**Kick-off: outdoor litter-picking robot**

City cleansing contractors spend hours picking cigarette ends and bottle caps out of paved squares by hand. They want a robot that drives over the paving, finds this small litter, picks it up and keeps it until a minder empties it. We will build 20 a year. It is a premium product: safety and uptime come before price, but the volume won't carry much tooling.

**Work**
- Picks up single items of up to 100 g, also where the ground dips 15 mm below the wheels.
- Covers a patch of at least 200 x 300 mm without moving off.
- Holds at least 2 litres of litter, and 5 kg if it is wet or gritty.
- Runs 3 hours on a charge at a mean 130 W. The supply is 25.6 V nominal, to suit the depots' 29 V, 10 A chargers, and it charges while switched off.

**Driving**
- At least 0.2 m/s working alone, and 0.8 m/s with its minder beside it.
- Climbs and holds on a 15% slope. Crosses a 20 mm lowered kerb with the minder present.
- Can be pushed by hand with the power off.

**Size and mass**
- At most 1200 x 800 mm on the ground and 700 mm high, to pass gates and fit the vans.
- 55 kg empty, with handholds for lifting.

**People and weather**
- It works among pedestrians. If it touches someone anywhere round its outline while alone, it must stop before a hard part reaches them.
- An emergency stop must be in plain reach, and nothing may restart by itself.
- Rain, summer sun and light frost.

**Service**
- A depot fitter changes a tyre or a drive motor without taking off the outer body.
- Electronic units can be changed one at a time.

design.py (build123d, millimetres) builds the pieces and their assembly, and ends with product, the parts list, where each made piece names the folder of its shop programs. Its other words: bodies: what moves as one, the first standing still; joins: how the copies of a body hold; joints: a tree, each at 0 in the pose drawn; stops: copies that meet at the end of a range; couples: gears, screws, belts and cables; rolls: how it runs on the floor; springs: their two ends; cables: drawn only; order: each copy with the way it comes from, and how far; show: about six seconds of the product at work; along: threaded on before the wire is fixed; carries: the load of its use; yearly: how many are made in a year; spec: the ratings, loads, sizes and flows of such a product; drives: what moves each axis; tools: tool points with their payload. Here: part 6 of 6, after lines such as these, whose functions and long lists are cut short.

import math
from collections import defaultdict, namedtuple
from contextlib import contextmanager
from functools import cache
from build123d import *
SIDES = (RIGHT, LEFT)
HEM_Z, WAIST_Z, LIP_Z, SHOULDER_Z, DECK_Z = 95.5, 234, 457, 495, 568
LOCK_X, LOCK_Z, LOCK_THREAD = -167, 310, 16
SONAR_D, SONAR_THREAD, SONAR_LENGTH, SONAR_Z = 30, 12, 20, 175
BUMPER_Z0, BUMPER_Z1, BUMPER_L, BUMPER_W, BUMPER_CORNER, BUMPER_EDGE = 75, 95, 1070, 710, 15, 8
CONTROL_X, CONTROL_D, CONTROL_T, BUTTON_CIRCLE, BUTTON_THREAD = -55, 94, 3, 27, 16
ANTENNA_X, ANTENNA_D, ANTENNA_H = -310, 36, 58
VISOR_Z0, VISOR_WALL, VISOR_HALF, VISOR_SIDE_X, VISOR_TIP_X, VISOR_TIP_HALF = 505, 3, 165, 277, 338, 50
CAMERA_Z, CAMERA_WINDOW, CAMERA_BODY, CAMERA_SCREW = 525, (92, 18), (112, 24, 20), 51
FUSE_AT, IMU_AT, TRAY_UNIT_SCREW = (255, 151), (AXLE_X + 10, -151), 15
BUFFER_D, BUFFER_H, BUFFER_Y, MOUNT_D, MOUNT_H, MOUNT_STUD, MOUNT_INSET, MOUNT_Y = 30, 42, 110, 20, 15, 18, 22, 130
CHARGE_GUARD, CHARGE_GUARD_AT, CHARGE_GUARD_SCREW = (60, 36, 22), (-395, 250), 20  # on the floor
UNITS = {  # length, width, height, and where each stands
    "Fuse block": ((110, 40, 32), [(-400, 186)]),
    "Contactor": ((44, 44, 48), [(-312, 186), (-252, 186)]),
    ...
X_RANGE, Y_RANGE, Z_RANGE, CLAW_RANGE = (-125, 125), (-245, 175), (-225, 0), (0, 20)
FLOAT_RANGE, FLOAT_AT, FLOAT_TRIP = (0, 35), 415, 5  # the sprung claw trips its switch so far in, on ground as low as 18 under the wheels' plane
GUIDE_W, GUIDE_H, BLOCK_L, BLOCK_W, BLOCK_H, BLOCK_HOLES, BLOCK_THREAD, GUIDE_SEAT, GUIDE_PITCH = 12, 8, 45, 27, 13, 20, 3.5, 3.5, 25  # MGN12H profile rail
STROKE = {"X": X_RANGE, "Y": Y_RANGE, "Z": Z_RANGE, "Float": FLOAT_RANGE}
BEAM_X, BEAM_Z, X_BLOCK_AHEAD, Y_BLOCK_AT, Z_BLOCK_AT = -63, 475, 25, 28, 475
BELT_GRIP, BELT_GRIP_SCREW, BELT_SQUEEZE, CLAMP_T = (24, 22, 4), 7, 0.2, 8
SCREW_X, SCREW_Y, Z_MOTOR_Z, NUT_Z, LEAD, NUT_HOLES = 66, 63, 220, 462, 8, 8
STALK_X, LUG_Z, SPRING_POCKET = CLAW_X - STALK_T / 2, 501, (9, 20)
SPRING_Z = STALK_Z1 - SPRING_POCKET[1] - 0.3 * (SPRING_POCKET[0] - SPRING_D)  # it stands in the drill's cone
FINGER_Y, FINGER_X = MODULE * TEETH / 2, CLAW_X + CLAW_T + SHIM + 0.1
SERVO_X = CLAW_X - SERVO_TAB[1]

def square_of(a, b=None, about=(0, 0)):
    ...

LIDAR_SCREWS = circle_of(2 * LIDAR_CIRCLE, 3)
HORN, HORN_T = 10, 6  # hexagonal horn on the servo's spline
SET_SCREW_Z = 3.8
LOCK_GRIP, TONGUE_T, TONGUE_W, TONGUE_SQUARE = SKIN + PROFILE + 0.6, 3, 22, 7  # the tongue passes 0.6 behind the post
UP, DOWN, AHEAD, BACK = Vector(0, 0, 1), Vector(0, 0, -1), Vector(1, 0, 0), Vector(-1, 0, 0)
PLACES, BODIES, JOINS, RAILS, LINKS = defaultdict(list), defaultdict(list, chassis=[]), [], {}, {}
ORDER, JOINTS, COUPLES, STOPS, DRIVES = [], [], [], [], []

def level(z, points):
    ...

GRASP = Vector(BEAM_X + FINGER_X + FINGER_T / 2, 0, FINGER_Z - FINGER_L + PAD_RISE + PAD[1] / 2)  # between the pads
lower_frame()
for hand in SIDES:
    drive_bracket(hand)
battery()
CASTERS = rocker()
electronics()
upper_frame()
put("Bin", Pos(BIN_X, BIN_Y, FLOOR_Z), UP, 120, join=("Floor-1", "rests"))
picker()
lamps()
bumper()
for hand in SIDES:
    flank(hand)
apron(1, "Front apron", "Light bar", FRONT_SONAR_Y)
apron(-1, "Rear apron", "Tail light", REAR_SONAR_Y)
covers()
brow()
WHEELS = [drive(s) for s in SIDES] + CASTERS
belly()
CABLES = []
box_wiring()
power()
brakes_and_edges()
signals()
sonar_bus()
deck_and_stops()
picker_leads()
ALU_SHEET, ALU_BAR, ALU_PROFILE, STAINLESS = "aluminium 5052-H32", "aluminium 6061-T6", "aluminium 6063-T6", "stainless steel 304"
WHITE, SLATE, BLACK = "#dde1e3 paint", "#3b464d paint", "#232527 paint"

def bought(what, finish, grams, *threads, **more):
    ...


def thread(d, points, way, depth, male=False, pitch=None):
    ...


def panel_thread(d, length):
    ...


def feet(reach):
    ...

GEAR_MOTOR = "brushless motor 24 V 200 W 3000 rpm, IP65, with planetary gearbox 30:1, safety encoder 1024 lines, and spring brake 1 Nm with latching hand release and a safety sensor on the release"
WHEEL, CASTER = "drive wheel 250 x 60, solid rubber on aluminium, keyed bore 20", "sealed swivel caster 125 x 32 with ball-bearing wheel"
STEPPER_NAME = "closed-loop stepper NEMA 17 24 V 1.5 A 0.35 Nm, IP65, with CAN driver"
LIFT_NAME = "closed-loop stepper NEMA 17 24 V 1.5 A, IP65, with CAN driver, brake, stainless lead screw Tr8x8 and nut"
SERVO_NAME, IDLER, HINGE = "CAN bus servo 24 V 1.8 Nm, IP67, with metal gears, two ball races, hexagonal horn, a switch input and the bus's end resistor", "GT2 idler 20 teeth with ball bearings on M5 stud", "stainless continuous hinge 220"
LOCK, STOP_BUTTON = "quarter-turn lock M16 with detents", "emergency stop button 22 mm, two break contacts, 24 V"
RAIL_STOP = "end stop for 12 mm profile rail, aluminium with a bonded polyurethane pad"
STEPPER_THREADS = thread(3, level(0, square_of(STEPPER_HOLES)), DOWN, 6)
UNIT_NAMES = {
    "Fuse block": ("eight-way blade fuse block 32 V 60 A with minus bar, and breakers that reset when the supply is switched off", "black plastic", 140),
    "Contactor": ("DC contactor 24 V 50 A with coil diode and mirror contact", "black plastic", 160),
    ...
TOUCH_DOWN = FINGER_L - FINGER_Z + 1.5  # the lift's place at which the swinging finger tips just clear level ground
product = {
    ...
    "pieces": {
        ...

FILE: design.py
        "Motor stator": bought(GEAR_MOTOR, "black aluminium", 650), "Motor rotor": bought(GEAR_MOTOR, "steel", 230),
        "Motor brake": bought(GEAR_MOTOR, "zinc steel", 280), "Brake release": bought(GEAR_MOTOR, "#b81f2b paint", 70), "Motor encoder": bought(GEAR_MOTOR, "black plastic", 40),
        "Release switch": bought(GEAR_MOTOR, "#e8c520 plastic", 10),
        "Wheel centre": bought(WHEEL, BLACK, 650, material="aluminium A356"), "Tyre": bought(WHEEL, "black rubber", 1150, material="rubber NR"),
        "Caster plate": bought(CASTER, "zinc steel", 260), "Caster fork": bought(CASTER, "zinc steel", 300), "Caster wheel": bought(CASTER, "black rubber", 260),
        "Rubber buffer": bought("rubber buffer 30 x 42, M6 inside", "black rubber", 40, thread(6, [(0, 0, 0)], DOWN, 9), material="rubber NR"),
        "Rubber mount": bought("rubber mount 20 x 15, stud M6x18 and M6 inside", "black rubber", 16, thread(6, [(0, 0, 0)], DOWN, MOUNT_STUD, True), thread(6, [(0, 0, MOUNT_H)], DOWN, 8)),
        **{f"{axis} rail": bought(f"stainless profile rail MGN12H for the {axis} axis, with ball carriage and wipers", "steel", grams) for axis, grams in (("X", 190), ("Y", 300), ("Z", 175), ("Float", 50))},
        **{f"{axis} carriage": bought(f"stainless profile rail MGN12H for the {axis} axis, with ball carriage and wipers", "steel", 54, thread(3, level(BLOCK_H, square_of(BLOCK_HOLES)), DOWN, BLOCK_THREAD)) for axis in STROKE},
        "End stop": bought(RAIL_STOP, "black rubber", 0.4, material="TPU"), "End stop block": bought(RAIL_STOP, "aluminium", 2.6, material=ALU_BAR),
        "Stepper": bought(STEPPER_NAME, "black aluminium", 275, STEPPER_THREADS), "Stepper shaft": bought(STEPPER_NAME, "steel", 65),
        "Lift stepper": bought(LIFT_NAME, "black aluminium", 340, STEPPER_THREADS), "Lead screw": bought(LIFT_NAME, "stainless steel", 170),
        "Lead nut": bought(LIFT_NAME, "brass", 14, thread(3, [(0, s * NUT_HOLES, 0) for s in SIDES], DOWN, 3.5)),
        "Pulley": bought("GT2 pulley 20 teeth, bore 5", "aluminium", 6, thread(3, [(8, 0, SET_SCREW_Z)], BACK, 5.5)),
        "Idler stud": bought(IDLER, "steel", 8, thread(5, [(0, 0, 0)], DOWN, 12, True)), "Idler wheel": bought(IDLER, "aluminium", 4),
        "Travel belt": bought("toothed belt GT2 6 x 944", "black rubber", 8, material="rubber CR"), "Cross belt": bought("toothed belt GT2 6 x 1044", "black rubber", 9, material="rubber CR"),
        "Belt grip": bought("toothed clamping plate for GT2 belt, 6 wide", "aluminium", 5, thread(3, [(0, e * BELT_GRIP_SCREW, 0) for e in (-1, 1)], UP, BELT_GRIP[2])),
        "Servo": bought(SERVO_NAME, "black plastic", 58), "Servo horn": bought(SERVO_NAME, "aluminium", 4, thread(3, [(FINGER_X - SERVO_X + HORN_T, 0, 0)], BACK, HORN_T + 3)),
        "Home switch": bought("magnetic Hall sensor 24 V, range 8, IP67", "black plastic", 12),
        "Float switch": bought("short magnetic Hall sensor 24 V, range 8, repeating to 0.1, IP67", "black plastic", 8),
        "Hatch switch": bought("magnetic safety sensor 24 V with two reed contacts, range 8, IP67", "#e8c520 plastic", 12),
        "Hinge post leaf": bought(HINGE, "stainless steel", 62), "Hinge hatch leaf": bought(HINGE, "stainless steel", 95),
        "Lock barrel": bought(LOCK, "black plastic", 18, panel_thread(LOCK_THREAD, LOCK_GRIP - 4)),
        "Lock plug": bought(LOCK, "black plastic", 14, thread(4, [(0, 0, 0.2 - LOCK_GRIP - TONGUE_T)], UP, 10)),
        "Sonar": bought("ultrasonic sensor 5 V 0.2 W with bus in and out, IP67", "#26272b plastic", 14, panel_thread(SONAR_THREAD, SONAR_LENGTH)),
        "Light bar": bought("light bar 24 V 6 W with violet LEDs, IP67", "#d9c2ff plastic", 190), "Tail light": bought("light bar 24 V 6 W with red LEDs, IP67", "#d8262c plastic", 190),
        "Antenna": bought("helical antenna 5 V for satellites and 868 MHz", "#4d5358 plastic", 40, panel_thread(12, 12)),
        "Stop collar": bought(STOP_BUTTON, "#e6d95a plastic", 35, panel_thread(22, 40)), "Stop mushroom": bought(STOP_BUTTON, "#b81f2b plastic", 8),
        "Deck button": bought("stainless push button 16 mm 24 V, IP67", "stainless steel", 22, panel_thread(BUTTON_THREAD, 26)),
        "Service key": bought("stainless key switch 16 mm 24 V with spring return and two contacts, IP67", "stainless steel", 26, panel_thread(BUTTON_THREAD, 26)),
        "Main switch": bought("battery main switch 48 V 100 A with flat knob", "#b81f2b plastic", 110, panel_thread(32, 45)),
        "Charge socket": bought("charge socket 29 V 20 A with cap and two pilot contacts that the plug opens", "black plastic", 35, panel_thread(22, 28)),
        "Charge guard": bought("ideal diode 32 V 20 A with a 15 A fuse, potted, IP67", "black plastic", 70, feet(CHARGE_GUARD_SCREW)),
        "Lidar": bought("dome lidar 12 V 7 W with PoE input", "#565c66 plastic", 320, thread(4, level(0, LIDAR_SCREWS), UP, 8)),
        "Stereo camera": bought("stereo camera 12 V 3 W with PoE input", "#3a3b3e paint", 90, thread(3, [(e * CAMERA_SCREW, 0, -VISOR_WALL) for e in (-1, 1)], DOWN, 7)),
        "Beacon": bought("warning lamp 24 V 2 W with red LEDs, on an M12 stem", "#ee2436 plastic", 60, panel_thread(12, 12)),
        "Battery": bought("LiFePO4 battery 25.6 V 20 Ah with protection board and thermistor, sealed case IP65, boots over its terminals", "#2a5fa8 plastic", 4900),
        "Fuse holder": bought("bolt-in fuse 40 A in its holder", "black plastic", 45, feet(TRAY_UNIT_SCREW)),
        "Inertial unit": bought("inertial unit 12 V 0.5 W with PoE input", "#e07b20 paint", 35, feet(TRAY_UNIT_SCREW)),
        "Sensor hub": bought("six-port PoE switch 12 V 3 W with its own supply socket and 30 W for its ports, IP67", "black plastic", 160, feet(30)),
        "Ground lamp": bought("diffused LED lamp 24 V 4 W, warm white, IP67", "#ffe2a8 plastic", 70, feet(45)),
        "Ground camera": bought("camera 12 V 2 W with PoE input, IP67", "black aluminium", 60, feet(12)),
        **{name: bought(*UNIT_NAMES[name]) for name in UNITS},
    },
    "bodies": dict(BODIES),
    # Screws in metal threads that have no lock nut or lock washer get thread locker, which is not listed
    # The seams of hood, top cover and brow, the reliefs in the hood's creases, and the nose's seam over its ledge get a bead of sealant, which is not drawn
    "joins": JOINS,
    "joints": JOINTS,
    "couples": COUPLES,
    "stops": STOPS,
    "springs": [{"copy": "Float spring-1", "from": ["float", [BEAM_X + STALK_X, 0, SPRING_Z]], "to": ["lift", [BEAM_X + STALK_X, 0, LUG_Z]]}],
    # Working alone, the robot is held by the safety relay to 0.25 m/s (2 J), and to 9 degrees a second in a turn, when the tail's corner sweeps at 0.15 m/s.
    # With 3 mm to trip an edge, 50 ms for relay and brakes, and 4 m/s2, it stops in 24 mm of an end edge's 30, and in 14 of a side edge's 20.
    # It goes faster, to 1 m/s, only while its minder holds the radio's enabling button: from site to site, and for the run-up to a lowered kerb.
    "drives": DRIVES,
    "tools": [{"on": "Finger pad-1", "at": list(GRASP), "payload_kg": 0.1}],
    "rolls": {"along": [1, 0, 0], "wheels": WHEELS},
    # Rails
    #   25.6 V, 40 A: LiFePO4 pack, bolt-in fuse, main switch, fuse block, on 6 mm2 cores.
    #   29 V, 10 A from the charger: 20 A socket, charge guard (15 A fuse and ideal diode, so the socket's pins are dead), the main switch's battery stud; back by the minus bar.
    #     The pack charges with the main switch off, and off isolates all else.
    #   25.6 V for the wheels, 30 A: both contactors in series, to the two motor drivers (12 A peak each).
    #   25.6 V for the picker, 5 A: its own way of the fuse block, picker relay, picker fuse.
    #   25.6 V for the wheel brakes, 3 A: its own way of the fuse block, then the brake relay's two contacts in series. No driver feeds a brake, so a rolling motor cannot hold it off.
    #   25.6 V, 3 A each: the drivers' logic and encoders, controller board with the lamps, safety relay, and the two converters.
    #   12 V, 6 A: converter to computer, filter fan and, by a lead of its own, the hub, whose PoE ports feed lidar, cameras and inertial unit (3.6 A in all).
    #   5 V, 3 A: converter to the radio stop, and through the board to the sonar bus (0.8 A in all).
    # Motors, brakes, encoders
    #   Each wheel motor: its own driver, by an orange lead of 3 x 1.5 mm2; its encoder: the same driver, by a grey lead, and on to the safety relay's speed monitor.
    #   Each wheel brake, 0.4 A: the brake relay, by a black lead. Without power it is lifted by its red lever, and the robot can be pushed.
    #   CAN, with an end resistor at each end: board, right driver, left driver, the picker fuse's through terminals, travel, cross and lift stepper, servo.
    #   Travel, cross and lift steppers, with their encoders and the lift's brake: the drivers on their backs, on one orange lead of supply and CAN from motor to motor.
    #   The claw's servo is the last node on that bus, by a black lead from the lift stepper's socket. Each home switch: its stepper's input.
    #   The float switch: the servo's input. When it trips, the lift stops and backs off until the tips are just clear, and only then does the claw close.
    # Sensors, lamps and fan
    #   Lidar, both stereo cameras, ground camera and inertial unit: the hub, and its lead to the computer.
    #   Antenna: coax to the computer, and from its diplexer on to the radio stop, which could not hear inside the metal box.
    #   Fourteen sonars on one bus, and the deck's start button: the board's inputs. Light bar, tail light, ground lamps and beacon: its four lamp switches.
    #   The filter fan runs with the 12 V rail: 40 W leave the box in air that is 6 K warmer, and leave the hood by the door's vents.
    # Stops: each device has its own yellow lead and its own input of the safety relay; none lie in series.
    #   A stop takes both drivers' torque off and drops the brake relay, both contactors and the picker relay: all brakes close.
    #   Mushroom, radio stop, the charge socket's pilot, the board's watchdog, too much speed and either brake's release switch stop it, and nothing overrides them:
    #     with a release lever left lifted, the robot does not start.
    #   Front, rear, right and left edge each stop it too. After half a second at rest the relay allows one move, of 150 mm at 0.1 m/s at most, and watches its direction:
    #     backward off the front edge, forward off the rear one, and off a side edge the way that it came. Any other edge or stop ends that move.
    #   Either hatch switch stops the wheels, always: they are dead while a hatch is open.
    #     It drops the picker relay too, unless the service key is held turned; the relay wants both of its contacts, and lets go after 30 s or if one sticks.
    #   Nothing goes back to work by itself, nor at switching on: the relay waits until the deck's reset button, or the radio's, is pressed and let go.
    #   Before it switches anything on, both contactors' mirror contacts and the feedback contacts of brake relay and picker relay must show that these have dropped.
    #   The computer reads the relay's state, and may ask it for a stop, to park; it can enable nothing.
    "cables": CABLES,
    "order": ORDER,
    "carries": [{"on": ["Bin-1"], "newtons": 50}],
    "show": [
        {"move": {"roll": 150, "right swivel": 180, "left swivel": 180}, "seconds": 0.6},
        {"move": {"roll": 400}, "seconds": 0.8},
        {"move": {"right lock": 90}, "seconds": 0.3},
        {"move": {"right hatch": 120}, "seconds": 0.6},
        {"move": {"travel": 80, "cross": -110, "claw": CLAW_RANGE[1]}, "seconds": 0.7},
        {"move": {"lift": TOUCH_DOWN}, "seconds": 1.4},
        {"move": {"lift": TOUCH_DOWN - FLOAT_TRIP - 1.5, "float": FLOAT_TRIP}, "seconds": 0.2},
        {"move": {"lift": TOUCH_DOWN, "float": 0}, "seconds": 0.2},
        {"move": {"claw": 3}, "seconds": 0.4},
        {"move": {"lift": 0}, "seconds": 1.4},
        {"move": {"travel": -60, "cross": Y_RANGE[0]}, "seconds": 0.7},
        {"move": {"claw": CLAW_RANGE[1]}, "seconds": 0.4},
    ],
    "spec": {"size": [BUMPER_L, BUMPER_W, DECK_Z + ANTENNA_H], "grams": 55000, "volts": 25.6, "watts": 130, "run_hours": 3},
}
